Kick-off: D-shaped robot vacuum with lidar

Our retail customers want a robot that vacuums and damp-mops a flat unattended, and gets dirt out of corners. We will build 100,000 a year. We mould and assemble small household appliances. We have no gear-cutting machines, and assembly is by hand with power screwdrivers.

What it must do:
- Pass under furniture with 110 mm of clearance. At most 360 mm wide and 375 mm long, bristles excluded, and 5 kg dry.
- Clean a path at least 170 mm wide with 4 kPa of suction, and fetch dirt from the skirting board on one side.
- Hold 0.3 litre of dust and 0.2 litre of water. The user empties, fills and clears hair without tools.
- Run two hours on a charge at the standard setting, at 35 W on average. The supply is 14.4 V, as in our other cordless products.
- Travel at 0.25 m/s or more, and climb 13 mm door sills without help.
- Notice contact with walls, with a single chair leg, and with furniture too low for its highest part. It should also steer round things that lie below the lidar's view.
- Survive 100 N on the front from a run into furniture, 60 N against its highest part, and a hand pressing down on the front with 50 N.
- Work on hard floors and short carpet, among hair, cords and fine dust, with water on board.

It must fit our existing dock. This gives 19 V at up to 2 A through two sprung pins, 66 mm apart and 36 mm in from the robot's rear edge, which make contact anywhere from 10 to 16 mm above the floor. The dock guides the robot in with a 38 kHz infrared beacon.

The appliance has to pass IEC 60335-2-2, and its cells IEC 62133-2.

**Design reasoning**

**What the numbers ask for**

I allow 4.2 kg for the dry robot. With 0.22 kg of water and 0.15 kg of dust that is 4.57 kg, or 45 N on the floor. Two hours at 35 W take 70 Wh. Four 18650 cells in series give 14.4 V but only about 37 Wh, so I double them: 4S2P, 5.2 Ah, 75 Wh, in a pack of 150 x 70 x 20 mm.

**Where everything goes in 97 mm**

The roller decides the plan. Between the wheel housings only 166 mm is free, less than the cleaning path alone. So the roller goes ahead of the wheels, in the square front of the D, where its vanes sweep 192 mm. The side brush takes the right front corner. Its tufts reach 58 mm from their axis, 23 mm past the flank and to within 3 mm of the vanes.

The height decides the rest. A bin at the rear, over the water tank, would stack the tank pocket's 26.5 mm, the bin's 37 mm and the lidar's 48 mm to 111.5 mm, before I find room for the fan. I put the bin in the middle instead, with the pack flat beneath it. At the rear the stack is mop, tank, fan duct, fan and lidar, and the cap ends at 97 mm. The bin lifts out through a lid in the deck, and the tank comes off downward, so water and dust never share an opening.

**Wheels that keep their grip on a sill**

Each 66 mm tyre sits on a trailing arm, which is also the gear case. The axle is 64 mm behind the pivot, and a swing of 24 degrees gives 27 mm of drop. A tension spring pulls with 19 N at 43.5 mm above the pivot. Over the 64 mm to the axle that is 13 N at the tyre. I expect about 16 N of weight on each wheel, so on a flat floor the arm rests on its upper stop. Two 4 mm steel plates at the tail, 0.3 kg together, offset the heavy roller head.

At 80 rpm the robot does 0.276 m/s. A 370-size motor reaches this through 61.5:1. Two stages would need nearly 8:1 each, and with the 14-tooth, module 0.7 pinion the last wheel would be 77 mm across, larger than the tyre. Three stages, 12:48, 13:50 and 14:56, fit inside the arm. Rated torque is 0.2 N m at the wheel, which is 4.5 mN m at the motor with 10% lost per stage, or 2.3 W from a 4 W motor. On a 13 mm sill a wheel turns about the edge, 26 mm ahead of its axle, so its 16 N of weight take 16 N x 0.026 m = 0.42 N m, against a peak of 0.7. At that peak the last teeth carry 0.7 / 0.0196 = 36 N. On a 6.5 mm face, with a form factor of 0.35, that is about 22 MPa, where moist nylon yields at about 40.

Since we can't cut gears, all are moulded, acetal against nylon. Cases and covers are glass-filled nylon, to hold the centres. The output gear runs in a 6800 and a 685 ball bearing. If the two wheels carried all 45 N, the outer bearing would see 22.4 x 28.7 / 18.5 = 35 N, plus 24 N from the teeth at peak torque, against a static rating of about 800 N.

**A roller that must clear the floor at both ends**

The roller turns at 1,300 rpm and needs 0.06 N m, about 8 W. A 395-size motor drives it through a toothed belt, 12:50. With a 2 mm pitch the housing round the large pulley would hang less than 1 mm above the floor. With 1.5 mm it clears by 4.7 mm.

The roller's tube is sawn from ABS stock. Both vanes and their sleeve are one TPE moulding over it, with slots that locate the bristle strips. The head is fixed to the chassis. A floating one would follow carpet better, but would need a moving joint in the air path. A snap-on guard keeps cords out. Its bars, and a nose that rises to 15.1 mm, are ramps for sills.

The side brush gathers hair too, and a screw would call for a screwdriver, so its hub clips onto the shaft. Two nylon tongues, 4 mm wide, 1 mm thick and 4.3 mm long, spring 0.3 mm over the shaft's end into a neck. At 1,400 MPa for moist nylon each presses with 1,400 x 4 x 1³ x 0.3 / (4 x 4.3³) = 5.3 N. On a slope of 45 degrees, with friction of 0.3, the pair lets go at 2 x 5.3 x 1.3 / 0.7 = 20 N, which a hand can pull.

The air goes over a short ramp into the bin, through a pleated filter and down a duct that ends under the fan. The fan's 60 mm wheel runs at 24,000 rpm, so its tips move at 75 m/s. Density times speed squared is 6.8 kPa, and a pressure coefficient of 0.6 gives the 4 kPa.

**Feeling a chair leg before the body does**

The bumper slides back 4 mm against two light springs and works a microswitch at each side. Hood, end housings and guard all stay at least 0.3 mm behind its face at full stroke. Seven pads behind the rail land on the chassis. If one takes the whole 100 N on about 1.5 x 12 mm, it sees about 6 MPa. Hooks on the arms stop them from spreading, which stiffens the rail in its middle.

The lidar's turret is a second bumper. It slides 2 mm on four shoulder screws, and a flag breaks a light beam halfway. With 60 N shared by four posts, 4.4 mm thick and loaded 14 mm above their feet, the bending stress is about 26 MPa in PC-ABS. The lidar scans between 78 and 88 mm, so a camera in the nose looks for lower things. Four cliff sensors look down.

**Moulds, wires and water**

At 100,000 a year nearly every piece earns an injection mould. Chassis, shell and outer covers are PC-ABS, mostly 2 to 3 mm thick, with draft on deep walls. Where mould halves meet off the parting plane, the faces lean by about 3 degrees. Hood, window and bin are polycarbonate, for clarity. Foam seals are die-cut. The chassis and the plate under the battery are of flame-retardant PC-ABS.

The main board lies across the front, above the air intake. Leads to the rear run on both sides of the wheel springs, and each wheel motor's lead has a loop for the arm's swing. Pump and hoses sit at the right rear inside a 5 mm kerb that drains to the floor. Two nickel-plated brass pads meet the dock's pins, and two infrared receivers look out of the tail.

**Putting it together and taking it apart**

Wheel arms, roller drive, fan, lidar and turret go into the chassis from above. Bumper, end housings, hood and main board follow. The camera's lead is 160 mm long, so it is plugged in while the top shell is held clear; six screws from below then hold the shell. Battery and bottom cover come next, then roller, guard, side brush, tank and mop. The user unclips guard, side brush and tank by hand. The battery is behind ten screws.

**Check against the brief**

- Size: met, 325 wide, 337.5 long and 97 mm high, within 360, 375 and 110.
- Mass: 4.2 kg is an estimate; to be weighed.
- Cleaning path and skirting: met, 192 mm against 170, and 23 mm beyond the right flank. A room's corner is 41 mm from the brush's axis, within its 58.
- Suction: not shown. The fan is rated at just 4 kPa, which leaves nothing for losses in filter and ducts. These have to be worked out, a stronger fan chosen to cover them, and the head tested.
- Dust and water: met, about 0.35 and 0.22 litre to the brim, against 0.3 and 0.2.
- Emptying and filling without tools: met. Clearing hair without tools: met for the roller and the side brush, missed for the small wheels, which come off only with a screwdriver. Both must snap in from below; the spring tongues that this takes in the caster's fork and the bottom cover have to be worked out. The hold of these clips, and of the brush's, is to be tested.
- Two hours at 35 W and 14.4 V: a new pack gives 75 / 35 = 2.1 hours, but the 35 W isn't shown, as the fan alone is rated at 40 W. Its standard setting has to be worked out; the margin is thin, so this is to be tested. With every drive at its rating it draws 72 W and lasts one hour.
- Speed: met, 0.276 m/s against 0.25.
- Sills: the ramps are made for 13 mm. On a sharp edge a tyre needs friction of 26 / 20 = 1.3, more than plain rubber gives, so its treads must hook on; grip is to be tested, and the treads deepened if they slip. The side brush's hub must change: the guard leads the edge to it at 11.9 mm, and its rim is upright from 10.7 to 12.7 mm, so the cone must run up to the top.
- Contact: walls are covered, and so is furniture that catches the turret's cap. Missed for an edge that hangs 30 to 77 mm above the floor: it passes over the bumper and strikes the hood or the body, which have no switch, unless lidar or camera has seen it. The bumper's front must reach up to the deck, with an opening for the camera; that costs some length, its stiffness has to be worked out anew, and it is to be tested that a push at its top edge trips the switches. A chair leg in the middle of the rail trips the switches only at about 3.9 of the 4 mm, which tolerances can use up, so the new bumper needs a longer stroke, and a test. Neither bumper nor turret moves sideways, and a blow on the flank or the tail shows only in the wheel motors' current; whether this tells it from carpet has to be worked out and tested.
- Low objects: camera recognition is to be tested.
- Loads: the turret's posts see 26 MPa and the bumper's pads, for a push at their own height, 6, where PC-ABS yields at about 50. The screw joints at the posts' feet aren't in that sum and have to be worked out. The taller front adds leverage, and a hand may press on its top edge; 100 N, 60 N and the 50 N, on hood and bumper, are to be tested on the whole robot.
- Floors, hair and water: to be tested. The mop can't lift, so the user takes it off for carpet. Unattended work is thus missed in a flat that has both. Would our retail customers accept two runs? If not, the mop needs a powered lift, which costs height.
- Dock: met for the pins. The pads lie 13 mm above the floor, within 10 to 16, sit 66 mm apart and reach from 30.5 to 49 mm in from the rear edge. Charging and steering by the beacon are to be tested.
- Standards: to be tested. The roof of the battery bay is part of the chassis, and is the point I would watch. In ordinary PC-ABS it could feed a cell fire, as could a plain foam pad on the pack, so the chassis is flame-retardant PC-ABS too, and the pad a flame-retardant foam; this costs more, and the load tests must be done with that chassis.

One more trade-off: each turret post hides about 7 degrees of the lidar's view.

I haven't drawn the taller bumper, the snap-in wheels and the hub's longer cone into the model below yet. I hold back its release for these three, for the fan's pressure and power, and for an answer about the mop.

design.py (build123d, millimetres) builds the pieces and their assembly, and ends with product, the parts list, where each made piece names the folder of its shop programs. Its other words: bodies: what moves as one, the first standing still; joins: how the copies of a body hold; joints: a tree, each at 0 in the pose drawn; after: joints that move first; holds_by: the pair that keeps a setting, or hand, or load; stops: copies that meet at the end of a range; couples: gears, screws, belts and cables; followers: pushed along until they touch; rolls: how it runs on the floor; springs: their two ends; cables: drawn only; order: each copy with the way it comes from, and how far; show: about six seconds of the product at work; comes_out: pulls right out; along: threaded on before the wire is fixed; limbs: a latch, tab or flap that bends as part of its piece; yearly: how many are made in a year; spec: the ratings, loads, sizes and flows of such a product; drives: what moves each axis; tools: tool points with their payload. Part 1 of 4:

FILE: design.py
"""D-shaped robot vacuum and mop with lidar. The origin is on the floor under the centre of the rear arc;
the front is toward -y and the robot's left toward +x. Handed pieces are drawn for the left and mirrored."""
from functools import cache
from itertools import accumulate
from math import acos, asin, atan, atan2, copysign, cos, degrees, dist, hypot, pi, radians, sin, tan

from build123d import *


CUT, KEEP, TOOL = Mode.SUBTRACT, Mode.INTERSECT, Mode.PRIVATE
SIDES = (1, -1)  # left, right

# Moulding
WALL, THIN, DRAFT, RIB_DRAFT = 3, 2, 1, 0.6
ROOT_R, BOSS_R = 1, 0.6  # inside corners between walls, and at the roots of bosses
SHUT_OFF, SCAR = 3, 0.6  # the lean of faces on which the mould's halves shut; room for a gate's scar
BOSS_D, PILOT_D, CLEAR_D = 6.4, 2.3, 3.3  # for 2.9 screws
SMALL_BOSS_D, SMALL_PILOT_D, SMALL_CLEAR_D = 4.8, 1.7, 2.5  # for 2.2 screws
CATCH_W, CATCH_T, BARB, HOLD = 10, 1.4, 0.8, 55  # HOLD: the angle of a barb's back, so that a pull of 12 to 25 N frees each catch
CRUSH, SEAT_PLAY = 0.01, 0.1  # the ribs of a bearing's seat are tight by this share of its diameter; the wall between them stays clear

# Top shell
BODY_R, BODY_FRONT, CORNER_R, SHELL_DRAFT = 151.5, -151.4, 19, 2
WALL_FOOT, WALL_TOP, DECK, CHAMFER_W = 16, 71.5, 77, 8.5
NOSE_FRONT, NOSE_HALF, NOSE_FOOT_HALF = -160.6, 51, 77
TAIL_HALF, TAIL_FOOT_HALF = 13, 27
PANEL_R, PANEL_T, PANEL_GAP, LID_FRONT, SEAM_Y = 137.5, 3, 0.35, -111, 5
RECESS_Z = DECK - PANEL_T
SLOT_HALF, SLOT_DEPTH = 40.5, 8
BUTTON_Y, BUTTON_HALF, BUTTON_W, BUTTON_X, BUTTON_TRAVEL, BUTTON_FLANGE_Z = -125.5, 41, 11, 20, 0.3, RECESS_Z - 1.9
WINDOW_Z, WINDOW_W, WINDOW_H, WINDOW_SEAT, WINDOW_T = 58.7, 71, 26, -157, 2
BEZEL_W, BEZEL_SEAT, BEZEL_END, WINDOW_GROOVE, WINDOW_RIM = 3.2, -158, 49.5, 1.2, 1.4
BEZEL_GATE_Z = WINDOW_Z + WINDOW_H / 2 + 0.3 + BEZEL_W / 2
GRILLE_D, GRILLE_COLUMNS, GRILLE_ROWS, GRILLE_PITCH = 2, 15, 12, 3.8
GRILLE_START, GRILLE_STEP, GRILLE_Z = 10, 1.7, 23.5  # degrees behind the widest point; lowest hole
HINGE, HINGE_X, HINGE_D, NECK_W, NECK_R, LID_OPEN = (13, RECESS_Z - 2), 65, 3.6, 30, (9.4, 13.3), 90
STAY_X, STAY_L, STAY_H, STAY_T = 7.5, 28, 5, 2.4  # two stays behind each neck stop the open lid on the chassis
MAGNET_AT, KEEPER_Z = (-70, -106), RECESS_Z - 3.8
PANEL_SCREWS = [(s * x, y) for x, y in ((104, 30), (82, 92)) for s in SIDES]
PANEL_BOSS_Z = 66.5
SHELL_SCREWS = [(s * x, y) for x, y in ((58, -109), (129, 27), (50, 122)) for s in SIDES]
SHELL_BOSS_Z = 52

# Turret, and the lidar and fan under it
LIDAR_Y, HEIGHT, CAP_D, CAP_FOOT, TURRET_HOLE_D = 63, 97, 82, 88, 87
RING_D, RING_TOP, POST_R, POST_ANGLES = 81, 78, 35, (25, 155, 243, 297)
LIDAR_FOOT, BRIM_Z, LIDAR_MOTOR_Y = 61, 69, 49
LIDAR_SCREWS = [(s * 34, LIDAR_Y + t * 34) for t in SIDES for s in SIDES]
FAN_Z, FAN_D, FAN_H, FAN_INLET_D, FAN_EAR_Z, FAN_MOUNT_T = 40, 70, 15, 28, 47.5, 1.5
IMPELLER_D, FAN_RPM = 60, 24000  # 75 m/s at the tips, for 4 kPa
NOZZLE_X, NOZZLE_Y = 60, (67, 89)
DUCT_HALF, DUCT_REAR, DUCT_TOP, DUCT_GAP = 44, 102, 37, 2
DUCT_SCREWS = [(s * 35, y) for y in (44, 80) for s in SIDES]
EXHAUST_TOP, EXHAUST_SCREWS = 59.5, [(82, 68), (104, 72)]
EXHAUST_INLET, EXHAUST_OUTLET = NOZZLE_X - 4.5, [(137, 38), (118, 76)]
TURRET_TRAVEL, SHOULDER_D, SHOULDER_L = 2, 4.5, THIN + 0.2  # the turret is the bumper for low furniture: it slides back on four shoulder screws
TURRET_TAB_Y, TURRET_SPRING = 68, (62, EXHAUST_TOP + 3.4)
GATE_AT, GATE_EAR_T, GATE_BEAM_Z = (79, 75), 3.2, 8  # the slotted optical switch that the turret's flag enters
GATE_SCREWS = [(GATE_AT[0] + s * 9.5, GATE_AT[1]) for s in SIDES]

# Roller head
WIDTH, FRONT, BUMPER_END, BUMPER_TOP, BUMPER_TRAVEL = 325, -186, -88, 30, 4
BUMPER_FOOT, BUMPER_FRONT_FOOT, BUMPER_CORNER_R, BUMPER_EDGE = 10, 15.5, 7, 0.9
HOOD_HALF, HOOD_REAR, HOOD_FOOT, HOOD_T = 132, -147, 31, 1.8
HOOD_FRONT = FRONT + BUMPER_TRAVEL + 0.8  # the bumper reaches its stop before a wall meets the hood or the end housings
HOOD_R, DIP_R, DIP_HALF, DIP_END = 24.2, 12, 49, 83
HOOD_TOP = HOOD_FOOT + HOOD_R
CHEEK_X, CHEEK_INNER, CHEEK_EDGE, CHEEK_REAR, CHEEK_FOOT, FLARE_REAR, LAP_X, RIB_COUNT = 161, 147.5, 4.5, -40, 7.5, -24, 101, 19
FLARE_Z, FLARE_GAP = 37, 0.35  # where the flare's seam with the shell passes FLARE_REAR; its width
LAP_R, LAP_T = HOOD_R - HOOD_T - 0.2, 1.9
HOOD_SCREW, CHEEK_SCREW, CHEEK_EAR_Z = (108, -141.5), (142, -46.5), 31
ROLLER, ROLLER_R, BRISTLE_R = (-155, 19.5), 19.8, 20.5  # the floor bends the vanes by 0.3 and the bristles by 1
CORE_D, CORE_BORE, SLEEVE_D, STRIP_W = 20, 16, 23, 3.8
CORE_X, VANE_X, VANE_T, TWIST, VANE_ANGLE = (-95, 131), (-68, 125), 2.4, 0.7, 103  # twist in degrees a millimetre
STRIP_X = (VANE_X[0] + 3, VANE_X[1] - 3)
BARS, BAR_GAP = (-55, 0, 50, 100), 3.6  # the guard's bars run through these gaps in vanes and bristles
CHAMBER_X, CHAMBER_R, CAP_X, CAP_L = (-113.5, 137.3), BRISTLE_R + 1, -96.8, 9.7
ARCH_LIP = ROLLER[1] + CHAMBER_R - 0.5  # the height of the chamber's roof at its front edge
TAB_Y, TAB_T, BUMPER_SPRING, BUMPER_SPRING_L, BUMPER_SPRING_D, BUMPER_SPRING_WIRE = -99, 2.5, (152, 20), 20, 6, 0.4
GUIDE_T, HOOK_T, HOOK_H, HOOK_PLAY, HOOK_END = 2.1, 1.6, 5, 0.25, BUMPER_END - 1.5  # the bumper's arms hook behind their guide walls
BRUSH_AT, BRUSH_R, BRUSH_HUB_D, BRUSH_FOOT, BRUSH_ANGLE = (-128, -164), 58, 30, 5.5, 267
TUFTS, TUFT_D, TUFT_Z, TUFT_PRESS = 4, 2.6, 10.3, 0.3
BRUSH_MOTOR_AT, BRUSH_SCREWS, BRUSH_EAR_Z = (-129, -123), [(-146, -160), (-147, -131), (-116, -108)], 23
GUARD_X, GUARD_FRONT, GUARD_REAR, GUARD_CATCHES, GUARD_CATCH_Z = (-110, 137), -181.6, -127.5, (-64, 70), 24.9
FRONT_CATCHES, FRONT_CATCH_Y, MOUTH_HALF = (-85, 131.5), -175.5, 19.9
RUNNER_T, BAR_Z, SKID_Z = 2.2, 4.3, 3  # ramps that lift the robot onto sills as high as the bumper's foot
GUARD_RAMP_Y, GUARD_KNEE, GUARD_NOSE_Z = -177, (-179.2, 12), BUMPER_FRONT_FOOT - 0.4  # the guard's front ramp ends in a nose over which the bumper slides
LIP_X, LIP_T, LIP_TRAIL = (-66, 132), 1.2, 5
WALL_SENSOR_AT, WALL_EYE = (-146.5, -117, 36), (14, 6)  # looks out of the right flank

# Roller drive: toothed belt 129-1.5GT, 6 wide, with five teeth of the small pulley in mesh and a flange for each edge
ROLLER_MOTOR, BELT_PITCH, BELT_W, BELT_X, PULLEY_TEETH = (-119.3, 38), 1.5, 6, 144.3, (12, 50)
BELT_CORD, BELT_BACK, BELT_TOOTH_W, BELT_TOOTH_H = 0.23, 0.55, 0.9, 0.57  # cord and back are measured from the pulley's rim
PLATE_X, PLATE_T, BELT_COVER_X, ROLLER_MOTOR_HOLES, BELT_SETTING = 138, 2.5, 153.9, 16, 1
FLANGE_T, FLANGE_H, END_BEARING_X = 0.8, 0.7, BELT_X + BELT_W + 1.4
DRIVE_EARS = [(132.5, -141.5, 45.8), (133, -99.5, 30)]
BELT_COVER_SCREWS = [(-149, 39), (-126, 22)]
DRIVE_SQUARE = 5.2

# Chassis
FLOOR, FLOOR_TOP, CHASSIS_R, CHASSIS_FRONT, CHASSIS_HALF, GUIDE_TOP = 13.5, 16.5, 148.1, -179, 159.5, 27.8
SOLE, TAB_TOP, BRUSH_TOP = FLOOR - WALL, GUIDE_TOP + 0.6, FLOOR - 0.8
WELL_HALF, WELL_Y, WELL_FLOOR, WELL_TOP = 79, (-99.5, -3), 36.5, 66.5
INTAKE_HALF, THROAT_HALF, THROAT_Z, OUTLET_HALF, OUTLET_Z = 48, 25, (41.5, 54), 39, 41
INTAKE_SCREWS = [(s * 45.5, -117) for s in SIDES]
POCKET_HALF, POCKET_Y, POCKET_TOP, STEP_TOP, STRIP_HALF = 115, (18.3, 98.7), 24, 26.5, 56
CHASSIS_GATE = (STRIP_HALF + 5, 10)
CASTER_Y, CASTER_TRAIL, CASTER_TOP, STEM_D, STEM_TOP = 124.5, 5, 29, 6, 40
SMALL_WHEEL_D, SMALL_WHEEL_W, NOSE_WHEEL_Y = 25, 10, -86.4
FORK_HALF = SMALL_WHEEL_W / 2 + SCAR + 0.3  # beside a small wheel's hub
COVER_R, COVER_SCREWS = 142, [(s * x, y) for x, y in ((68, -88), (79.5, 10), (118, -99.5), (122, 52), (49, 108)) for s in SIDES]
BATTERY, BATTERY_Y, BATTERY_SOCKET_X, PAD_T = (150, 70, 20), -38.1, -42, 1.5
LEAD_SLOT, LEAD_SLOT_TOP = (17, 10), 26  # passes the pack's lead with both plugs on
CLIFFS = [(s * 95, -122.5, 90 + s * 90) for s in SIDES] + [(s * 139, 8, 270) for s in SIDES]  # x, y, way of the ear
CLIFF_EAR, CLIFF_EAR_Z = 13.5, 21
CONTACTS, CONTACT_T, CONTACT_LEG = [(s * 33, 107) for s in SIDES], 0.5, 4.5
MAIN_SWITCH_AT, SPEAKER_AT, PUMP_AT, EAR_Z = (-72, 112), (-99, 64), (-64, 68), 35
SPEAKER_SCREWS = [(SPEAKER_AT[0], SPEAKER_AT[1] + s * 18) for s in SIDES]
PUMP_SCREWS = [(PUMP_AT[0] + s * 12.5, PUMP_AT[1] + s * 8) for s in SIDES]
SUCTION_AT, DRIP_AT, FILL_AT = (-72, 28), (-56, 28), (70, 60)
KERB, KERB_T, KERB_H, DRAIN_AT = (-83.5, -45.2, 19.5, 97), 1.6, 5, (-64, 40)
WEIGHT_Z, WEIGHT_T, WEIGHT_R, WEIGHT_Y, WEIGHT_SCREWS = 36, 4, 145, 105, [(s * 25, 132) for s in SIDES]
WEIGHT_TOP, BEACON_EYE_Z, BEACON_EYE_D = WEIGHT_Z + 2 * WEIGHT_T, 5, 5  # two receivers on the counterweight steer the tail onto the dock
# Omron D2F-01FL, measured from the line of its holes: the case reaches from -1.5 to 5, and the lever trips at 6.8 +-1.5 and lets go by 8.8
SWITCH_SIZE, SWITCH_BASE, SWITCH_HOLES, SWITCH_PILOT_D, SWITCH_REACH, SWITCH_TRAVEL = (12.8, 6.5, 5.8), 1.5, 6.5, 1.55, 5.3, 4
BUMP_SWITCH = (149.5, TAB_Y - SWITCH_REACH, FLOOR_TOP + 3.5)

# Wheel module
AXLE, PIVOT, WHEEL_MOTOR, WHEEL_DROP = (-24, 33), (-88, 22), (-72, 38), 24
WHEEL_X, WHEEL_W, TYRE_D, RIM_D, KEY_W, KEY_H, TREADS = 109, 18, 66, 56, 2.6, 1.2, 24
STAGES = [(0.5, 12, 48), (0.6, 13, 50), (0.7, 14, 56)]  # module, pinion, wheel: 61.5 to 1
SHIFT, BACKLASH, IDLER_ANGLE = 0.4, 0.14, 172
COVER_X, CASE_X, CASE_FACE, TUBE_END = 89.5, 91.5, 107, 125
INNER_LAYER, OUTER_LAYER = (92.2, 97.2), (97.7, 104.5)
THRUST_D, GEAR_GATE_R = 3.8, 3  # the idlers run against the case inside their gates
HUB_AF, HUB_END, WHEEL_MOTOR_HOLES = 8, 119, 17
HOUSING_X, HOUSING_FRONT, HOUSING_TOP = (83, 147), -95, 59.5
HOUSING_SCREWS = [(100, -98.6), (135.2, -20), (96, 9.2)]
PIVOT_PIN_X, PIVOT_PIN_L, GEAR_PIN_X, GEAR_PIN_L = 85.2, 45, 90, 18
SPRING_X, SPRING_Z, SPRING_Y, SPRING_D = 90.5, 65.5, (-84, -2), 7
WHEEL_SPRING_WIRE, WHEEL_SPRING_L = 0.9, SPRING_Y[1] - SPRING_Y[0] - 2.2  # drawn between lug and post; its hooks reach 2.2 and 4 further
SPRING_WAY_W, SPRING_WAY_Y = 6.8, (-68, -32)  # the spring dips into this opening in the housing's roof as the wheel drops
FINGER_TIP, FINGER_R, FINGER_X = (PIVOT[0], 68.5), 1.75, CASE_FACE - 2.5  # trips the drop switch in the last 4 degrees of the drop

# Bin, tank and mop
BIN_HALF, BIN_Y, BIN_TOP, BIN_WALL, SEAL_T = 75.6, (-97.6, -4.9), 70.3, 2, 3
BIN_LID_Z, BIN_SEAL_T, BIN_CATCH_X, BIN_CATCH_L = 71.6, 2, 76.6, 12
BIN_INLET, BIN_OUTLET = (46, 10, 48), (72, 18, 53)  # width, height, level
FILTER, FILTER_Y, FILTER_SEAL_T, BIN_GATE = (100, 12, 31), -10.6, 5, (0, sum(BIN_Y) / 2)
CLOTH_T, MOP_Z, MOP_PLATE_T = 4, 2.8, 2  # the plate squeezes the padded cloth on the floor by 30%
TANK_HALF, TANK_Y, TANK_Z, TANK_WALL = 105, (19, 98), (MOP_Z + MOP_PLATE_T, 21.8), 2
TANK_CATCH_X, TANK_CATCH_Y, TANK_CATCH_T, MOP_CATCH_Y, MOP_CATCH_Z = 109, 51, 2.2, 67, 17
GRIP_X, GRIP_Y, TANK_GATE = 119, (29, 45), (0, 68)
GLAND_D, GROOVE_D, GROOVE_Z = 6.6, 4.2, (24.9, 26.9)  # for an O-ring 4 x 1.5, squeezed by a fifth
WET_PITCH, CHANNEL_W, CHANNEL_DEPTH, CHANNEL_STEP = 54, 2.5, 0.9, 5
TAPE, TAPE_Y = (160, 12, 0.6), (49, 85)

# Boards
BOARD_AT, BOARD_SIZE, BOARD_T = (0, -121.5, 58), (252, 37), 1.6
BOARD_SCREWS = [(s * x, y) for x, y in ((76, -135.5), (77, -108)) for s in SIDES]
CAMERA_BOARD, CAMERA_BOARD_Y, CAMERA_SCREW_X, CAMERA_RISE, SENSOR_DROP = (62, 19.5), -149.5, 25, 4.5, 3.7
SOCKETS = {  # the JST series and the middle of the pins of each socket on the main board; XH and PH lie flat and face the rear, ZH and GH stand. Each motor has a plug that fits no socket beside its own
    "battery": ("XH", BATTERY_SOCKET_X, -124), "switch": ("XH", -88, -113), "dock": ("PH", -99.5, -110), "fan": ("XH", 88, -113), "roller": ("XH", 103, -113), "camera": ("GH", 8, -135.5),
    "pump": ("GH", -83.8, -123.4), "speaker": ("ZH", -91, -122), "side brush": ("ZH", -98, -135), "wall": ("ZH", -106, -135), "lidar": ("ZH", 87.5, -122), "turret": ("ZH", 106, -135),
    **{name + tag: (series, s * x, y) for s, tag in zip(SIDES, "LR") for name, series, x, y in (
        ("wheel ", "PH", 118, -110), ("beacon ", "ZH", 98, -122), ("drop ", "ZH", 105.5, -122), ("cliff F", "ZH", 89, -128.5), ("cliff R", "ZH", 98, -128.5), ("bumper ", "ZH", 105.5, -128.5))}}


def polar(r, angle, about=(0, 0)):
    return about[0] + r * cos(radians(angle)), about[1] + r * sin(radians(angle))


def bearing_of(a, b):
    return degrees(atan2(b[1] - a[1], b[0] - a[0]))


def swung(point, angle, about=PIVOT):
    return polar(dist(about, point), bearing_of(about, point) + angle, about)


def lean(height, draft=DRAFT):
    return height * tan(radians(draft))


CENTRES = [module * (small + large) / 2 for module, small, large in STAGES]
GEAR_2 = polar(CENTRES[2], IDLER_ANGLE, AXLE)
SPAN = dist(WHEEL_MOTOR, GEAR_2)
GEAR_1 = polar(CENTRES[0], bearing_of(WHEEL_MOTOR, GEAR_2) - degrees(acos((CENTRES[0] ** 2 + SPAN ** 2 - CENTRES[1] ** 2) / (2 * CENTRES[0] * SPAN))), WHEEL_MOTOR)
GEAR_ROOM = [(*AXLE, 21.3), (*GEAR_2, 16.5), (*WHEEL_MOTOR, 12.4), (*GEAR_1, 13.5)]
CASE_SCREWS = [polar(24.4, 40, AXLE), polar(24.4, -40, AXLE), polar(15.5, 125, WHEEL_MOTOR)]
WHEEL_MOTOR_ANGLE = bearing_of(WHEEL_MOTOR, GEAR_1) + 90
DROP_PEG = swung((-52, FLOOR_TOP + 3), WHEEL_DROP)
DROP_SWITCH = (105.5, swung(FINGER_TIP, -WHEEL_DROP)[0] + FINGER_R + SWITCH_REACH, HOUSING_TOP + 2.5)
BELT_ANGLE = bearing_of(ROLLER, ROLLER_MOTOR)
PULLEY_R = [teeth * BELT_PITCH / (2 * pi) - BELT_CORD for teeth in PULLEY_TEETH]
FAN_SCREWS = [polar(39.5, angle, (0, LIDAR_Y)) for angle in (57, 180, 303)]
TURRET_POSTS = [polar(POST_R, angle) for angle in POST_ANGLES]
LAP_SEAT = HOOD_FOOT + LAP_R - LAP_T + lean(HOOD_HALF - HOOD_SCREW[0], RIB_DRAFT)
BOARD_TOP = BOARD_AT[2] + BOARD_T
ACROSS, ALONG = Plane.YZ, Plane(origin=(0, 0, 0), x_dir=(1, 0, 0), z_dir=(0, -1, 0))  # sketches of (y, z) at x; of (x, z) at -y


# Sketches and features that many pieces share

def rect(x0, x1, y0, y1, r=0):
    with BuildSketch() as s:
        with Locations(((x0 + x1) / 2, (y0 + y1) / 2)):
            RectangleRounded(abs(x1 - x0), abs(y1 - y0), r) if r else Rectangle(abs(x1 - x0), abs(y1 - y0))
    return s.sketch


def discs(d, *centres):
    with BuildSketch() as s:
        with Locations(*(centres or [(0, 0)])):
            Circle(d / 2)
    return s.sketch


def oval(w, h, centre=(0, 0)):
    with BuildSketch() as s:
        with Locations(centre):
            SlotOverall(w, h)
    return s.sketch


def rounded(sketch, *corners):
    """The sketch with its corners at (x, y) rounded to r."""
    face = sketch.face()
    for x, y, r in corners:
        face = face.fillet_2d(r, [face.vertices().sort_by_distance((x, y, 0))[0]])
    return Sketch([face])


def outline(*points):
    """A polygon; a third number rounds that corner."""
    if sum(a[0] * b[1] - a[1] * b[0] for a, b in zip(points, points[1:] + points[:1])) < 0:
        points = points[::-1]
    with BuildSketch() as s:
        Polygon(*[p[:2] for p in points], align=None)
    return rounded(s.sketch, *[p for p in points if len(p) > 2])


def mirrored(*points):
    """A polygon from its left half."""
    return outline(*points, *[(-p[0], *p[1:]) for p in points[::-1]])


def wrapped(*circles, grow=0):
    """The outline of a band round circles (x, y, r), given anticlockwise."""
    circles = [(x, y, r + grow) for x, y, r in circles]
    pairs = list(zip(circles, circles[1:] + circles[:1]))
    ways = [bearing_of(a, b) - degrees(acos((a[2] - b[2]) / dist(a[:2], b[:2]))) for a, b in pairs]
    with BuildSketch() as s:
        with BuildLine():
            for (a, b), way, before in zip(pairs, ways, ways[-1:] + ways):
                CenterArc(a[:2], a[2], before, (way - before) % 360)
                Line(polar(a[2], way, a), polar(b[2], way, b))
        make_face()
    return s.sketch


def drafted(sketch, start, end, draft=DRAFT, on=Plane.XY, mode=Mode.ADD):
    """Extrudes the sketch from one level to another; it narrows by the draft on the way."""
    way = on.z_dir * (1 if end > start else -1)
    faces = [f if f.normal_at().dot(way) > 0 else -f for f in (on.offset(start) * sketch).faces()]
    return extrude(faces, abs(end - start), dir=way, taper=draft, mode=mode)


def straight(sketch, start, end, on=Plane.XY, mode=Mode.ADD):
    return drafted(sketch, start, end, 0, on, mode)


def edges_at(edges, level, on=Plane.XY):
    return [edge for edge in edges if all(abs(on.to_local_coords(edge @ t).Z - level) < 1e-4 for t in (0, 0.4, 1))]


def walled(sketch, start, end, angle=DRAFT, on=Plane.XY):
    """As drafted, with mitred corners that a fillet can follow."""
    foot = Plane(on.offset(start).origin, z_dir=on.z_dir * copysign(1, end - start))
    with BuildPart() as p:
        straight(sketch, start, end, on)
        draft([face for face in p.faces() if abs(face.normal_at().dot(on.z_dir)) < 0.5], foot, angle)
    return p.part


def tub(sketch, mouth, floor, draft=DRAFT, on=Plane.XY, r=ROOT_R, mode=CUT):
    """A drafted room, or as a solid its outside, with the floor rounded into the walls."""
    with BuildPart() as p:
        add(walled(sketch, mouth, floor, draft, on))
        fillet(edges_at(p.edges(), floor, on), r)
    return add(p.part, mode=mode)


def rooted(sketch, floor, tip, draft=DRAFT, on=Plane.XY, r=ROOT_R):
    """Drafted walls or posts, rounded into the floor that they stand on."""
    ground = straight(rect(-WIDTH, WIDTH, -WIDTH, WIDTH), floor, floor - copysign(r, tip - floor), on, TOOL)
    with BuildPart() as p:
        add([ground, *[walled(Sketch([face]), floor, tip, draft, on) for face in sketch.faces()]])
        fillet([edge for edge in edges_at(p.edges(), floor, on) if edge.length < 1.9 * WIDTH], r)
        add(ground, mode=CUT)
    return add(p.part)


def cove(at, z, slant=RIB_DRAFT, way=1, r=ROOT_R, fall=0):
    """The section of a fillet at the foot of a wall that faces that way and leans back by slant, on a floor that falls away from it by fall."""
    floor = z - lean(2, fall)
    return outline((at - way, z - 1), (at + 2 * way, floor - 1), (at + 2 * way, floor), (at, z, r), (at - way * lean(2, slant), z + 2), (at - way, z + 2))


def turned(*points, at=(0, 0), on=Plane.XY, mode=Mode.ADD):
    """Revolves a profile of (radius, level) about the plane's normal."""
    frame = Plane(on.from_local_coords((*at, 0)), on.x_dir, on.z_dir)
    return revolve(frame * (ALONG * outline(*points)), Axis(frame.origin, frame.z_dir), mode=mode)


def pilots(places, mouth, end, d=PILOT_D, on=Plane.XY):
    """Drafted holes for thread-forming screws, with a lead-in."""
    way, r = 1 if end > mouth else -1, d / 2 + 0.03
    add([turned((0, end), (r - lean(abs(end - mouth), RIB_DRAFT), end), (r, mouth + way * 0.4), (r + 0.4, mouth), (0, mouth), at=p, on=on, mode=TOOL) for p in places], mode=CUT)


def bosses(places, root, tip, depth=None, d=BOSS_D, pilot=PILOT_D, on=Plane.XY, r=0):
    """Screw bosses from root to tip, rounded into their floor by r."""
    feet = discs(d + 2 * lean(abs(tip - root), RIB_DRAFT), *places)
    rooted(feet, root, tip, RIB_DRAFT, on, r) if r else drafted(feet, root, tip, RIB_DRAFT, on)
    pilots(places, tip, tip + copysign(depth, root - tip) if depth else root, pilot, on)


def towers(places, floor, tip):
    """Tall screw bosses, cored from under the floor that they stand on."""
    rooted(discs(9.6, *places), floor, tip - 10, RIB_DRAFT)
    bosses(places, tip - 10, tip, 10)
    drafted(discs(5.8, *places), floor - WALL, tip - 12, RIB_DRAFT, mode=CUT)


def catch_width(root, foot, tip):
    """A snap arm tapers from its root, as does the steel under its barb."""
    half = CATCH_W / 2 + lean(root - foot, SHUT_OFF)
    return drafted(rect(-6, 6, -half, half), foot, tip, SHUT_OFF, mode=TOOL)


def catch(root, hook, place, thick=CATCH_T, hold=HOLD):
    """A snap arm whose face is on the local y axis, with its barb toward +x and a 25 degree lead-in."""
    slant, crest = lean(hook - root, RIB_DRAFT), hook + lean(BARB, 90 - hold)
    arm = outline((-thick - slant, root), (-slant, root), (0, hook), (BARB, crest), (BARB, crest + 0.3), (-0.1, crest + 2.3), (0.2 - thick, crest + 2.3))
    add(place * (straight(arm, -CATCH_W, CATCH_W, ALONG, TOOL) & catch_width(root, root, hook + 4)))


def under_barb(root, hook, place, foot, hold=HOLD):
    """The room that stays open under the barb of that snap arm, down to the level foot."""
    crest = hook + lean(BARB, 90 - hold)
    room = outline((-BARB, foot), (BARB + lean(crest - foot, SHUT_OFF), foot), (BARB, crest), (-BARB, crest))
    return place * (straight(room, -CATCH_W, CATCH_W, ALONG, TOOL) & catch_width(root, foot, crest))


def runner(profile, x):
    """A drafted rib that hangs under the sole and runs lengthwise at x; its profile is a sketch of (y, z)."""
    add(straight(profile, x - RUNNER_T, x + RUNNER_T, ACROSS, TOOL) & drafted(rect(x - RUNNER_T / 2, x + RUNNER_T / 2, -200, 200), FLOOR, 0, mode=TOOL))


def spring_cradle(x, seat, floor):
    """A trough in which a bumper spring lies, with its end against the wall at y = seat."""
    drafted(rect(x - 4.6, x + 4.6, seat - 7, seat + THIN), floor, floor + 8, RIB_DRAFT)
    drafted(rect(x - 3.3, x + 3.3, seat - 8, seat + 0.05), floor + 8, floor + 0.4, RIB_DRAFT, mode=CUT)


def bearing_seat(d, shoulder, mouth, floor, end, at=(0, 0), on=Plane.XY):
    """Eight crush ribs with a lead-in grip the outer ring, which stands on a shoulder with the given bore."""
    r, way = d / 2, copysign(1, floor - mouth)
    room = turned((0, mouth), (r + SEAT_PLAY + lean(abs(floor - mouth)), mouth), (r + SEAT_PLAY, floor), (shoulder / 2, floor), (shoulder / 2, end), (0, end), at=at, on=on, mode=TOOL)
    band = turned((r + 0.3, mouth), (r + 1, mouth), (r + 1, floor), (r - r * CRUSH, floor), (r - r * CRUSH, mouth + way * 0.8), at=at, on=on, mode=TOOL)
    ribs = straight(Sketch() + [Pos(*at) * Rot(Z=45 * k) * rect(r - 1, r + 0.8, -0.5, 0.5) for k in range(8)], mouth, floor, on, TOOL)
    add(room - (band & ribs), mode=CUT)


def other_hand(piece):
    with BuildPart() as p:
        add(piece)
        mirror(about=Plane.YZ, mode=Mode.REPLACE)
    return p.part


# The skin

def body_plan(inset, nose=True):
    """The D of the upper body at the foot of its wall."""
    r, front, tip = BODY_R - inset, BODY_FRONT + inset, NOSE_FRONT + inset
    bulge = [(NOSE_HALF - inset / 6, tip, 22 - inset), (NOSE_FOOT_HALF - inset / 6, front, 18 + inset)] if nose else []
    return mirrored(*bulge, (r, front, CORNER_R - inset), (r, 0)) + (discs(2 * r) & rect(-200, 200, 0, 200))


@cache
def body_form(inset):
    """The upper body as a solid: drafted wall, chamfered rim, and the nose and tail blocks that break the chamfer."""
    run, top = CHAMFER_W / (DECK - WALL_TOP), DECK - inset
    low = WALL_TOP - 2 - inset * hypot(1, 1 / run)
    with BuildPart() as crown:
        drafted(body_plan(lean(WALL_TOP - WALL_FOOT, SHELL_DRAFT) - 2 * run, nose=False), low, top, degrees(atan(run)))
        straight(rect(-170, 170, -170, 170), WALL_FOOT - 1, low)
        for half, foot, y0, y1 in ((NOSE_HALF, NOSE_FOOT_HALF, 170, 130), (TAIL_HALF, TAIL_FOOT_HALF, -170, -130)):
            straight(mirrored((half + (foot - half) * (top - low + 1) / (DECK - WALL_TOP), low - 1), (half, top)), y0, y1, ALONG)
    with BuildPart() as p:
        drafted(body_plan(inset), WALL_FOOT, DECK + 1, SHELL_DRAFT)
        add(crown.part, mode=KEEP)
    return p.part


def panel_plan(grow=0):
    """The lid and the rear panel together."""
    r = PANEL_R + grow
    return mirrored((r, LID_FRONT - grow, 4 + grow), (r, 0)) + (discs(2 * r) & rect(-200, 200, 0, 200))


def dip_r(x):
    """The hood's radius at x: it dips under the camera."""
    t = min(max((abs(x) - DIP_HALF) / (DIP_END - DIP_HALF), 0), 1)
    return DIP_R + (HOOD_R - DIP_R) * t * t * (3 - 2 * t)


def under_hood(lift):
    """What lies under the hood's top line, seen from the front."""
    with BuildSketch() as s:
        with BuildLine():
            low, high, third = HOOD_FOOT + DIP_R + lift, HOOD_TOP + lift, (DIP_END - DIP_HALF) / 3
            Line((-DIP_HALF, low), (DIP_HALF, low))
            for k in SIDES:
                Bezier((k * DIP_HALF, low), (k * (DIP_HALF + third), low), (k * (DIP_END - third), high), (k * DIP_END, high))
                Polyline((k * DIP_END, high), (k * 170, high), (k * 170, 0), (0, 0))
        make_face()
    return s.sketch


def bezel_arch(grow=0):
    band = oval(WINDOW_W + 0.6 + 2 * (BEZEL_W + grow), WINDOW_H + 0.6 + 2 * (BEZEL_W + grow), (0, WINDOW_Z)) - oval(WINDOW_W + 0.6 - 4 * grow, WINDOW_H + 0.6 - 4 * grow, (0, WINDOW_Z))
    return band & rect(-50, 50, BEZEL_END - grow, DECK)


def bin_mouth(grow=0):
    return rect(-WELL_HALF - grow, WELL_HALF + grow, WELL_Y[0] - grow, WELL_Y[1] + grow, 5 + grow)


def flare_edge(rear, z):
    """The seam between cheek and shell leans, so that the mould's halves shut on it"""
    return rear + lean(FLARE_Z - z, SHUT_OFF), z


def head_room():
    """What the shell's wall leaves free for the hood and the end housings."""
    cheek = outline((FRONT, 0), flare_edge(FLARE_REAR + FLARE_GAP, 0), (*flare_edge(FLARE_REAR + FLARE_GAP, HOOD_TOP + 0.6), 22), (FRONT, HOOD_TOP + 0.6))
    with BuildPart() as p:
        straight(under_hood(0.6) & rect(-140, 140, 0, DECK), -FRONT, 141, ALONG)
        for s in SIDES:
            straight(cheek, s * 135, s * 170, ACROSS)
    return p.part


def camera_pad():
    """Thickens the nose behind the window's seat."""
    return drafted(rect(-42, 42, NOSE_FRONT + 3.2, WINDOW_SEAT + 2.2), RECESS_Z + 0.3, HOOD_FOOT + DIP_R, RIB_DRAFT, mode=TOOL)


def hinge_pad(x):
    """Carries one of the lid's hinge pins, under the deck"""
    y, z = HINGE
    return drafted(rect(x - NECK_W / 2 - 6.5, x + NECK_W / 2 + 6.5, y - 4, y + 4, 1), RECESS_Z - WALL, z - 4, SHUT_OFF, mode=TOOL)


def hinge_slot(x):
    """The opening for a neck of the lid and its stays"""
    y = HINGE[0]
    return rect(x - NECK_W / 2 - 0.4, x + NECK_W / 2 + 0.4, y - NECK_R[1] - 0.4, y + 5.5) + rect(x - STAY_X - 1.8, x + STAY_X + 1.8, y, y + STAY_L + 1)


@cache
def make_top_shell():
    under = RECESS_Z - WALL
    hinges = [(s * HINGE_X, HINGE[0]) for s in SIDES]
    with BuildPart() as p:
        add(body_form(0))
        inside = body_form(WALL).solid()
        add(inside.fillet(WALL / 2, [edge for edge in inside.edges().filter_by(Plane.XY) if WALL_FOOT + 1 < edge.center().Z < under]), mode=CUT)
        # sunk deck under the lid and the rear panel
        drafted(panel_plan(WALL), RECESS_Z + 0.3, under)
        drafted(bin_mouth(THIN), under, WELL_TOP + 0.3, RIB_DRAFT)
        drafted(rect(-SLOT_HALF - THIN, SLOT_HALF + THIN, LID_FRONT - THIN, WELL_Y[0], 2), under, WELL_TOP + 0.3, RIB_DRAFT)
        drafted(discs(14, MAGNET_AT), under, KEEPER_Z - 1.7)
        drafted(discs(11.5, *PANEL_SCREWS), under, PANEL_BOSS_Z - THIN)
        add([camera_pad(), *[hinge_pad(x) for x, _ in hinges]])
        drafted(panel_plan(PANEL_GAP + 0.15), DECK, RECESS_Z, mode=CUT)
        drafted(bin_mouth(0.2), RECESS_Z, WELL_TOP, RIB_DRAFT, mode=CUT)
        drafted(rect(-SLOT_HALF, SLOT_HALF, LID_FRONT, LID_FRONT + SLOT_DEPTH + 1, 1), RECESS_Z, WELL_TOP + 2.3, mode=CUT)
        drafted(discs(10, MAGNET_AT), RECESS_Z, KEEPER_Z, mode=CUT)
        drafted(discs(7.4, *PANEL_SCREWS), RECESS_Z, PANEL_BOSS_Z, mode=CUT)
        straight(discs(CLEAR_D, *PANEL_SCREWS), PANEL_BOSS_Z, PANEL_BOSS_Z - THIN, mode=CUT)
        straight(discs(112, (0, LIDAR_Y)) + oval(2 * BUTTON_HALF + 0.6, BUTTON_W + 0.6, (0, BUTTON_Y)), under, DECK, mode=CUT)
        for x, y in hinges:
            drafted(hinge_slot(x), RECESS_Z, HINGE[1] - 4, mode=CUT)
            drafted(rect(x - NECK_W / 2 - 4.5, x + NECK_W / 2 + 4.5, y - HINGE_D / 2 - 0.15, y + HINGE_D / 2 + 0.15), RECESS_Z, HINGE[1] - HINGE_D / 2 - 0.1, mode=CUT)
        bosses(SHELL_SCREWS, under + 0.5, SHELL_BOSS_Z, under - SHELL_BOSS_Z - 0.5)
        add(head_room(), mode=CUT)
        # camera opening
        straight(oval(WINDOW_W + 0.4, WINDOW_H + 0.4, (0, WINDOW_Z)), 165, -WINDOW_SEAT, ALONG, CUT)
        straight(bezel_arch(0.1), 165, -BEZEL_SEAT, ALONG, CUT)
        straight(rect(-3.5, 3.5, WINDOW_Z, BEZEL_GATE_Z + 1.1, 1), 165, -WINDOW_SEAT, ALONG, CUT)  # behind the bezel, for the scars of its gate and the window's
        straight(oval(WINDOW_W - 5, WINDOW_H - 5, (0, WINDOW_Z)), 165, 152, ALONG, CUT)
        straight(discs(BEACON_EYE_D, *[(x, WEIGHT_TOP + BEACON_EYE_Z) for x, _ in WEIGHT_SCREWS]), -140, -155, ALONG, CUT)  # eyes of the dock receivers
        # grilles; the right one, for the speaker
        holes = [(BODY_R * sin(radians(GRILLE_START + (i + (j + 1) % 2 / 2) * GRILLE_STEP)), GRILLE_Z + j * GRILLE_PITCH) for i in range(GRILLE_COLUMNS) for j in range(GRILLE_ROWS)]
        wall_x = lambda y, z: ((BODY_R - WALL / 2 - lean(z - WALL_FOOT, SHELL_DRAFT)) ** 2 - y * y) ** 0.5
        pin = straight(discs(GRILLE_D), -3.5, 3.5, ACROSS, TOOL)
        add([Pos(s * wall_x(y, z), y, z) * pin for s in SIDES for y, z in holes], mode=CUT)
    return p.part


def neck_width(x):
    return drafted(rect(x - NECK_W / 2, x + NECK_W / 2, -5, 25), DECK, HINGE[1] - 14, SHUT_OFF, mode=TOOL)


def make_lid():
    y, z = HINGE
    rear, (inner, outer) = SEAM_Y - PANEL_GAP, NECK_R
    with BuildPart() as p:
        straight((panel_plan() & rect(-200, 200, -200, rear)) - rect(-SLOT_HALF, SLOT_HALF, LID_FRONT - 5, LID_FRONT + SLOT_DEPTH, 1.5), RECESS_Z, DECK)
        straight(outline((rear - 1, RECESS_Z), (rear + 1, RECESS_Z), (rear + 1, DECK), (rear, DECK), (rear, DECK - 0.6)), -150, 150, ACROSS, CUT)
        # goosenecks and their stays
        neck = ((discs(2 * outer, HINGE) - discs(2 * inner, HINGE)) & rect(y - 20, y, z - 20, z)) + rect(y - outer, y - inner, z, RECESS_Z) + wrapped((*HINGE, HINGE_D / 2), (y - 0.2, z - outer + HINGE_D / 2 + 0.1, HINGE_D / 2))
        stay = outline((y - 1, z), (y + STAY_L + 1, z), (y + STAY_L + 1, z - STAY_H), (y + STAY_L - 5, z - STAY_H), (y - 1, z - outer + 0.3))
        for x in (s * HINGE_X for s in SIDES):
            add(straight(neck, x - NECK_W, x + NECK_W, ACROSS, TOOL) & neck_width(x))
            for place in (x + s * STAY_X for s in SIDES):
                add(straight(stay, place - STAY_T, place + STAY_T, ACROSS, TOOL) & drafted(rect(place - STAY_T / 2, place + STAY_T / 2, 0, y + STAY_L), z, z - outer, RIB_DRAFT, mode=TOOL))
            straight(discs(HINGE_D, HINGE), x - NECK_W / 2 - 4, x + NECK_W / 2 + 4, ACROSS)
            add(straight(rect(x - NECK_W, x + NECK_W, y - inner, y), RECESS_Z, DECK, mode=TOOL) & neck_width(x), mode=CUT)  # notch over the neck
        drafted(discs(9, MAGNET_AT), RECESS_Z, RECESS_Z - 3)
        straight(discs(6.1, MAGNET_AT), RECESS_Z, RECESS_Z - 3, mode=CUT)
    return p.part


def make_rear_panel():
    with BuildPart() as p:
        straight((panel_plan() & rect(-200, 200, SEAM_Y + PANEL_GAP, 200)) - discs(TURRET_HOLE_D, (0, LIDAR_Y)), RECESS_Z, DECK)
        turned((0, DECK), (0, DECK - 1), (TURRET_HOLE_D / 2, DECK - 1), (TURRET_HOLE_D / 2 + 1, DECK), at=(0, LIDAR_Y), mode=CUT)
        straight(Sketch() + [rect(s * HINGE_X - NECK_W / 2 - 0.5, s * HINGE_X + NECK_W / 2 + 0.5, SEAM_Y, HINGE[0] + 2) for s in SIDES], RECESS_Z, RECESS_Z + 0.5, mode=CUT)  # clears the open lid's necks
        bosses(PANEL_SCREWS, RECESS_Z, PANEL_BOSS_Z, RECESS_Z - PANEL_BOSS_Z + 0.6)
    return p.part


def make_button():
    """The left half of the pair; the right one is the same, turned round. It sits on its switch, and its flange stays 0.4 clear of the shell."""
    stem = BOARD_TOP + 3.5 + BUTTON_TRAVEL
    half = lambda grow, gap: oval(2 * (BUTTON_HALF + grow), BUTTON_W + 2 * grow) & rect(gap, 60, -20, 20)
    with BuildPart() as p:
        straight(half(1.5, 0.2), BUTTON_FLANGE_Z, BUTTON_FLANGE_Z + 1.5)
        drafted(half(0, 0.2), BUTTON_FLANGE_Z + 1.5, DECK + 0.4)
        chamfer(p.faces().sort_by(Axis.Z)[-1].edges(), 0.3)
        tub(half(-1.5, 1.7), BUTTON_FLANGE_Z, DECK - 1.2, r=BOSS_R)
        drafted(discs(6, (BUTTON_X, 0)), DECK - 1.2, stem, RIB_DRAFT)
        straight(discs(3.45, (BUTTON_X, 0)), stem, stem + 3.5, mode=CUT)
        drafted(discs(2.4, (BUTTON_X, 0)), stem + 3.5, DECK - 1.2, RIB_DRAFT, mode=CUT)
    return p.part


def make_window():
    places = [(s * CAMERA_SCREW_X, WINDOW_Z) for s in SIDES]
    with BuildPart() as p:
        straight(oval(WINDOW_W, WINDOW_H, (0, WINDOW_Z)), -WINDOW_SEAT, WINDOW_RIM - WINDOW_SEAT, ALONG)
        drafted(oval(WINDOW_W - 2 * WINDOW_GROOVE, WINDOW_H - 2 * WINDOW_GROOVE, (0, WINDOW_Z)), WINDOW_RIM - WINDOW_SEAT, WINDOW_T - WINDOW_SEAT, 20, ALONG)  # leaves a groove inside the bezel
        straight(rect(-5.8, 5.8, WINDOW_Z - SENSOR_DROP - 2.5, WINDOW_Z - SENSOR_DROP + 2.5, 1.5), -WINDOW_SEAT, WINDOW_T - WINDOW_SEAT, ALONG, CUT)
        bosses(places, -WINDOW_SEAT, -CAMERA_BOARD_Y, d=SMALL_BOSS_D, pilot=SMALL_PILOT_D, on=ALONG)
    return p.part


def make_bezel():
    with BuildPart() as p:
        straight(bezel_arch(), -BEZEL_SEAT, 1.8 - BEZEL_SEAT, ALONG)
        chamfer(p.faces().sort_by(Axis.Y)[0].edges(), 0.3)
    return p.part


def over_turret_peg():
    """The room over the peg of the turret's spring"""
    (x, z), tab = TURRET_SPRING, TURRET_TAB_Y - LIDAR_Y
    return drafted(rect(x - 2.1, x + 2.1, tab - 0.6, tab + 6), BRIM_Z + 1.5, z + 1.5, SHUT_OFF, mode=TOOL)


def make_turret_ring():
    feet = [(x, y - LIDAR_Y) for x, y in LIDAR_SCREWS]
    slot = lambda d, x, y, length: Pos(x, y - length / 2) * Rot(Z=90) * oval(d + length, d)
    (x, z), tab, (flag, beam) = TURRET_SPRING, TURRET_TAB_Y - LIDAR_Y, (GATE_AT[0], GATE_AT[1] - LIDAR_Y)
    with BuildPart() as p:
        straight(discs(RING_D + 6) + [wrapped((u, v - TURRET_TRAVEL / 2, 5.8), (u * 0.8, v * 0.8, 7.5)) for u, v in feet], BRIM_Z, BRIM_Z + THIN)
        rooted(discs(RING_D + 0.2), BRIM_Z + THIN, RING_TOP - 1.2)
        turned((0, RING_TOP - 1.2), (RING_D / 2 + 0.1 - lean(RING_TOP - 1.2 - BRIM_Z - THIN), RING_TOP - 1.2), (RING_D / 2 - 1.5, RING_TOP), (0, RING_TOP))
        # arm with the spring's tab and peg, and the flag, which breaks the beam at half the travel
        straight(outline((RING_D / 2 - 1, tab - 13), (flag + 0.8, tab - 6), (flag + 0.8, beam - TURRET_TRAVEL / 2), (flag - 0.8, beam - TURRET_TRAVEL / 2), (flag - 0.8, tab), (RING_D / 2 - 1, tab)), BRIM_Z, BRIM_Z + 1.5)
        drafted(rect(flag - 0.8, flag + 0.8, tab - 6, beam - TURRET_TRAVEL / 2), BRIM_Z, EXHAUST_TOP + GATE_BEAM_Z - 1.5, RIB_DRAFT)
        drafted(rect(x - 4, x + 4, tab - TAB_T, tab), BRIM_Z, EXHAUST_TOP + 0.5, RIB_DRAFT)
        drafted(rect(x - 1.5, x + 1.5, tab - 1, tab + 5), z + 1.5, z - 1.5, RIB_DRAFT)
        add(over_turret_peg(), mode=CUT)
        tub(discs(RING_D - 4), BRIM_Z, RING_TOP - THIN)
        straight(slot(63, 0, 0, 1.2) + discs(SMALL_CLEAR_D, *TURRET_POSTS), BRIM_Z, RING_TOP, mode=CUT)
        straight(Sketch() + [slot(SHOULDER_D + 0.3, u, v - 0.15, TURRET_TRAVEL - 0.3) for u, v in feet], BRIM_Z, BRIM_Z + THIN, mode=CUT)
    return p.part


def make_turret_cap():
    r, top = CAP_D / 2, HEIGHT - 0.4
    with BuildPart() as p:
        turned((0, top), (r - 5, top), (r - 0.15, top - 1.8), (r, CAP_FOOT), (r - 1.9, CAP_FOOT), (r - 2.05, top - 3.2, ROOT_R), (r - 5.4, top - THIN), (0, top - THIN))
        for angle in POST_ANGLES:  # two webs tie each post to the rim
            for s in SIDES:
                drafted(Rot(Z=angle) * Pos(POST_R, 0) * Rot(Z=s * 55) * rect(1.5, 7, -0.65, 0.65), top - THIN + 0.1, CAP_FOOT + 0.3, RIB_DRAFT)
        bosses(TURRET_POSTS, top - THIN + 0.2, RING_TOP, 16, SMALL_BOSS_D - 0.4, SMALL_PILOT_D)
        straight(Sketch() + [Rot(Z=45 + 90 * k) * rect(5, 34, -1.1, 1.1, 0.5) for k in range(4)], top, HEIGHT)
    return p.part

def quarter(r, rear, front=HOOD_FRONT, foot=HOOD_FOOT):
    """A quarter round with a flat top, standing on the hood's foot line."""
    with BuildSketch() as s:
        with BuildLine():
            CenterArc((front + r, HOOD_FOOT), r, 90, 90)
            Polyline((front, HOOD_FOOT), *([(front, foot)] if foot < HOOD_FOOT else []), (rear, foot), (rear, HOOD_FOOT + r), (front + r, HOOD_FOOT + r))
        make_face()
    return s.sketch


@cache
def hood_form(inset, past=0):
    """The hood as a solid, or with an inset the room under it."""
    slope = lambda x: (dip_r(x + 0.01) - dip_r(x - 0.01)) / 0.02
    section = lambda x: quarter(dip_r(x) - inset * hypot(1, slope(x)), HOOD_REAR + past, HOOD_FRONT + inset, HOOD_FOOT - past)
    with BuildPart() as p:
        straight(section(0), -DIP_HALF, DIP_HALF, ACROSS)
        for s in SIDES:
            loft([ACROSS.offset(s * x) * section(x) for x in (DIP_HALF + (DIP_END - DIP_HALF) * k / 6 for k in range(7))])
            straight(section(DIP_END), s * DIP_END, s * (HOOD_HALF - 0.2 + past), ACROSS)
    return p.part


def make_hood():
    ears = [(s * HOOD_SCREW[0], HOOD_SCREW[1]) for s in SIDES]
    with BuildPart() as p:
        add(hood_form(0))
        # bead along the upper body's wall
        band = drafted(body_plan(-1.8), HOOD_FOOT + 9, DECK, mode=TOOL) - straight(body_plan(0.6), 0, DECK, mode=TOOL)
        add(band & straight(under_hood(1.6) & rect(-HOOD_HALF + 1, HOOD_HALF - 1, 0, DECK), 170, 140, ALONG, TOOL))
        add(hood_form(HOOD_T, 1), mode=CUT)
        straight(rect(1 - HOOD_HALF, HOOD_HALF - 1, HOOD_FRONT + 0.3, HOOD_FRONT + HOOD_T), HOOD_FOOT, BUMPER_TOP + 0.25)  # closes the slot over the bumper
        for x in (s * x for s in SIDES for x in (55, 60)):  # stiffening lugs
            lug = outline((HOOD_FRONT, HOOD_FOOT), (HOOD_FRONT + 4.5, HOOD_FOOT), (HOOD_FRONT + 7, HOOD_FOOT + 13), (HOOD_FRONT, HOOD_FOOT + 13))
            straight(lug & quarter(dip_r(x) - 1, HOOD_REAR, HOOD_FRONT + 1), x - 0.7, x + 0.7, ACROSS)
        for x, y in ears:
            straight(outline((x - 5, HOOD_REAR), (x + 5, HOOD_REAR), (x + 5, y + 4.5, 3), (x - 5, y + 4.5, 3)), HOOD_TOP - HOOD_T, HOOD_TOP)
        straight(discs(BOSS_D, *ears), HOOD_TOP - HOOD_T, HOOD_FOOT + LAP_R - lean(HOOD_HALF - HOOD_SCREW[0], RIB_DRAFT))
        straight(discs(CLEAR_D, *ears), HOOD_TOP, HOOD_TOP - 4, mode=CUT)
    return p.part


def cheek_plan(inset):
    front, rear, foot, top = HOOD_FRONT - 0.3 + inset, CHEEK_REAR - inset, CHEEK_FOOT + inset, HOOD_TOP + 0.3 - inset
    return outline((front, foot, 8 - inset / 2), (rear, foot, 22.5 - inset), (rear, top, 22.5 - inset), (front, top, HOOD_R + 0.3 - inset))


def bumper_way():
    """The room for the bumper's arm, behind the lip of the housing's front wall."""
    start, front, end, top = LAP_X - 1, HOOD_FRONT + 1.2, BUMPER_END + BUMPER_TRAVEL, BUMPER_TOP + 1.2
    tapered = rect(front - lean(HOOD_HALF - start, SHUT_OFF), end + lean(CHEEK_X - start, SHUT_OFF), -5, DECK)
    with BuildPart() as p:
        drafted(rect(-200, 0, -10, top), start, CHEEK_X + 1, RIB_DRAFT, ACROSS)
        drafted(tapered, start, CHEEK_X + 1, SHUT_OFF, ACROSS, KEEP)
        fillet(max(p.edges(), key=lambda edge: edge.center().Y + edge.center().Z), ROOT_R)
    return p.part


def cheek_opening():
    """Behind the lap the housing is open toward the body."""
    return drafted(rect(HOOD_SCREW[1] + 5.4, 20, -20, HEIGHT), HOOD_HALF - 1, CHEEK_INNER, SHUT_OFF, ACROSS, TOOL)


@cache
def make_end_housing_left():
    edge, wall, inner = CHEEK_X - CHEEK_EDGE, 2.2, CHEEK_INNER
    centre, back = (HOOD_FRONT + HOOD_R, HOOD_FOOT), HOOD_SCREW[1] + 5.5
    flare = lambda rear, inset: outline((-68, WALL_FOOT + inset), flare_edge(rear - inset, WALL_FOOT + inset), (*flare_edge(rear - inset, HOOD_TOP - 0.1 - inset), 22 - inset), (-68, HOOD_TOP - 0.1 - inset))
    with BuildPart() as p:
        drafted(cheek_plan(0), HOOD_HALF, edge, RIB_DRAFT, ACROSS)
        extrude(p.faces().sort_by(Axis.X)[-1], CHEEK_EDGE, taper=45)
        # flare into the body's wall
        loft([ACROSS.offset(x) * flare(rear, inset) for x, rear, inset in ((inner - 0.05, FLARE_REAR, 0), (BODY_R - 0.2, FLARE_REAR, 0.05), (edge - 0.5, CHEEK_REAR - 2, 0.3))], ruled=True)
        loft([ACROSS.offset(x) * flare(rear, inset) for x, rear, inset in ((inner - 0.1, FLARE_REAR, 2.6), (edge - 2.5, CHEEK_REAR, 2.8))], ruled=True, mode=CUT)
        room = drafted(cheek_plan(wall), HOOD_HALF, edge - 1, RIB_DRAFT, ACROSS, TOOL)
        room = (room + extrude(room.faces().sort_by(Axis.X)[-1], CHEEK_EDGE - 1.7, taper=45, mode=TOOL)).solid()
        add(room.fillet(ROOT_R, edges_at(room.edges(), edge - 1, ACROSS) + edges_at(room.edges(), CHEEK_X - 2.7, ACROSS)), mode=CUT)
        drafted(cheek_plan(CHEEK_EDGE + 1.8), CHEEK_X, CHEEK_X - 0.6, 30, ACROSS, CUT)
        # lap under the hood
        lap = lambda r, rear: quarter(r, rear, centre[0] - r, HOOD_FOOT - 3)
        drafted(lap(LAP_R, back), HOOD_HALF, LAP_X, RIB_DRAFT, ACROSS)
        ahead = straight(outline((HOOD_HALF, -200), (CHEEK_X, -200), (CHEEK_X, back + 0.8), (HOOD_HALF, back + 0.2)), 0, DECK, mode=TOOL)
        add(drafted(lap(LAP_R + 0.6, back + 2), HOOD_HALF, edge + 1.3, RIB_DRAFT, ACROSS, TOOL) & ahead)
        r = LAP_R - LAP_T + lean(HOOD_HALF - LAP_X, RIB_DRAFT)
        tub(quarter(r, back + 3, centre[0] - r, HOOD_FOOT - 6), LAP_X, CHEEK_X - 2.7, RIB_DRAFT, ACROSS)
        add(cheek_opening(), mode=CUT)
        # way for the bumper, and the shadow gap over it
        add(bumper_way(), mode=CUT)
        drafted(rect(-200, HOOD_FRONT + 5, 0, BUMPER_TOP + 0.55), CHEEK_X, HOOD_HALF - 1, RIB_DRAFT, ACROSS, CUT)
        drafted(rect(-200, BUMPER_END + 1, 20, BUMPER_TOP + 3.4, 1.5), CHEEK_X, CHEEK_X - 1.1, DRAFT, ACROSS, CUT)
        # ribs
        groove = outline((HOOD_R - 0.8, -0.55), (HOOD_R + 1.2, -0.85), (HOOD_R + 1.2, 0.85), (HOOD_R - 0.8, 0.55))
        drafted(Sketch() + [Pos(*centre) * Rot(Z=176 - k * 86 / (RIB_COUNT - 1)) * groove for k in range(RIB_COUNT)], edge + 2, HOOD_HALF + 2.5, RIB_DRAFT, ACROSS, CUT)
        # ear and screw holes
        x, y = CHEEK_SCREW
        drafted(rect(y - 4, y + 4, CHEEK_EAR_Z - 0.17, CHEEK_EAR_Z + 2.17), CHEEK_X - 2, x - 4, RIB_DRAFT, ACROSS)
        straight(discs(CLEAR_D, CHEEK_SCREW, HOOD_SCREW), CHEEK_EAR_Z - 1, DECK, mode=CUT)
    return p.part


def make_end_housing_right():
    _, y, z = WALL_SENSOR_AT
    with BuildPart() as p:
        add(other_hand(make_end_housing_left()))
        straight(oval(*WALL_EYE, (y, z + 5)), -CHEEK_X, 4 - CHEEK_X, ACROSS, CUT)  # the wall sensor's eye
    return p.part


def bumper_plan(inset, rear, front=0):
    return mirrored((WIDTH / 2 - inset, FRONT + inset + front, max(BUMPER_CORNER_R - inset, 3)), (WIDTH / 2 - inset, rear))


def under_bumper():
    """What lies below the bumper's sole, seen from the side."""
    return outline((-250, -20), (0, -20), (0, BUMPER_FOOT), (-174, BUMPER_FOOT, 12), (FRONT + 3, BUMPER_FRONT_FOOT, 6), (-250, BUMPER_FRONT_FOOT))


def behind_bumper():
    """What lies behind the rebate inside the ends of its arms"""
    foot = BUMPER_END - 0.2
    return straight(outline((foot, BUMPER_FOOT), (0, BUMPER_FOOT), (0, BUMPER_TOP), (foot - lean(BUMPER_TOP - BUMPER_FOOT, SHUT_OFF), BUMPER_TOP)), -170, 170, ACROSS, TOOL)


def over_peg(side):
    """The room over the peg of a bumper spring"""
    x, z = BUMPER_SPRING
    return drafted(rect(side * (x - 2.1), side * (x + 2.1), TAB_Y + TAB_T - 0.6, BUMPER_END + 2), TAB_TOP, z + 1.5, SHUT_OFF, mode=TOOL)


def make_bumper():
    with BuildPart() as p:
        drafted(bumper_plan(0, BUMPER_END), BUMPER_FOOT, BUMPER_TOP, RIB_DRAFT)
        chamfer(p.faces().sort_by(Axis.Z)[-1].edges(), 1.4)
        straight(under_bumper(), -170, 170, ACROSS, CUT)
        sole = [edge for face in p.faces() if face.normal_at().Z < -0.5 for edge in face.edges()]
        chamfer([edge for edge in sole if sole.count(edge) == 1 and edge.center().Y < BUMPER_END - 1], BUMPER_EDGE)
        tub(bumper_plan(2.3, 0), BUMPER_FOOT, GUIDE_TOP + 0.1, RIB_DRAFT, r=BOSS_R)
        straight(bumper_plan(5.5, 0, 2.5), GUIDE_TOP, BUMPER_TOP, mode=CUT)
        add(behind_bumper() & drafted(bumper_plan(1.7, 0), BUMPER_TOP, BUMPER_FOOT, RIB_DRAFT, mode=TOOL), mode=CUT)
        pads = [rect(x - 0.8, x + 0.8, FRONT + 1, CHASSIS_FRONT - BUMPER_TRAVEL + lean(GUIDE_TOP - FLOOR, RIB_DRAFT)) for x in range(-120, 121, 40)]
        drafted(Sketch() + pads, GUIDE_TOP + 0.1, BUMPER_FRONT_FOOT, RIB_DRAFT)  # they land on the chassis and take the knock
        for s in SIDES:  # tabs with a peg for the spring
            x, z = BUMPER_SPRING
            drafted(rect(s * (x - 4), s * (WIDTH / 2 - 2), TAB_Y - 0.1, TAB_Y + TAB_T + 0.1), TAB_TOP, FLOOR_TOP + 0.2, RIB_DRAFT)
            straight(rect(s * (x - 1.5), s * (x + 1.5), TAB_Y + 1, TAB_Y + TAB_T + 6), z - 1.5, z + 1.5)
            add(over_peg(s), mode=CUT)
            # a hook keeps the arm from spreading, and so stiffens the rail against a knock in its middle
            face = CHASSIS_HALF - GUIDE_T - HOOK_PLAY
            drafted(rect(s * (face - HOOK_T), s * face, TAB_Y + 1, HOOK_END), TAB_TOP, TAB_TOP - HOOK_H, RIB_DRAFT)
    return p.part


# The chassis and its covers

def intake_plan(grow):
    return mirrored((INTAKE_HALF + grow, HOOD_REAR - 0.5), (INTAKE_HALF + grow, -137), (THROAT_HALF + grow, WELL_Y[0] - 5), (THROAT_HALF + grow, WELL_Y[0] - 1))
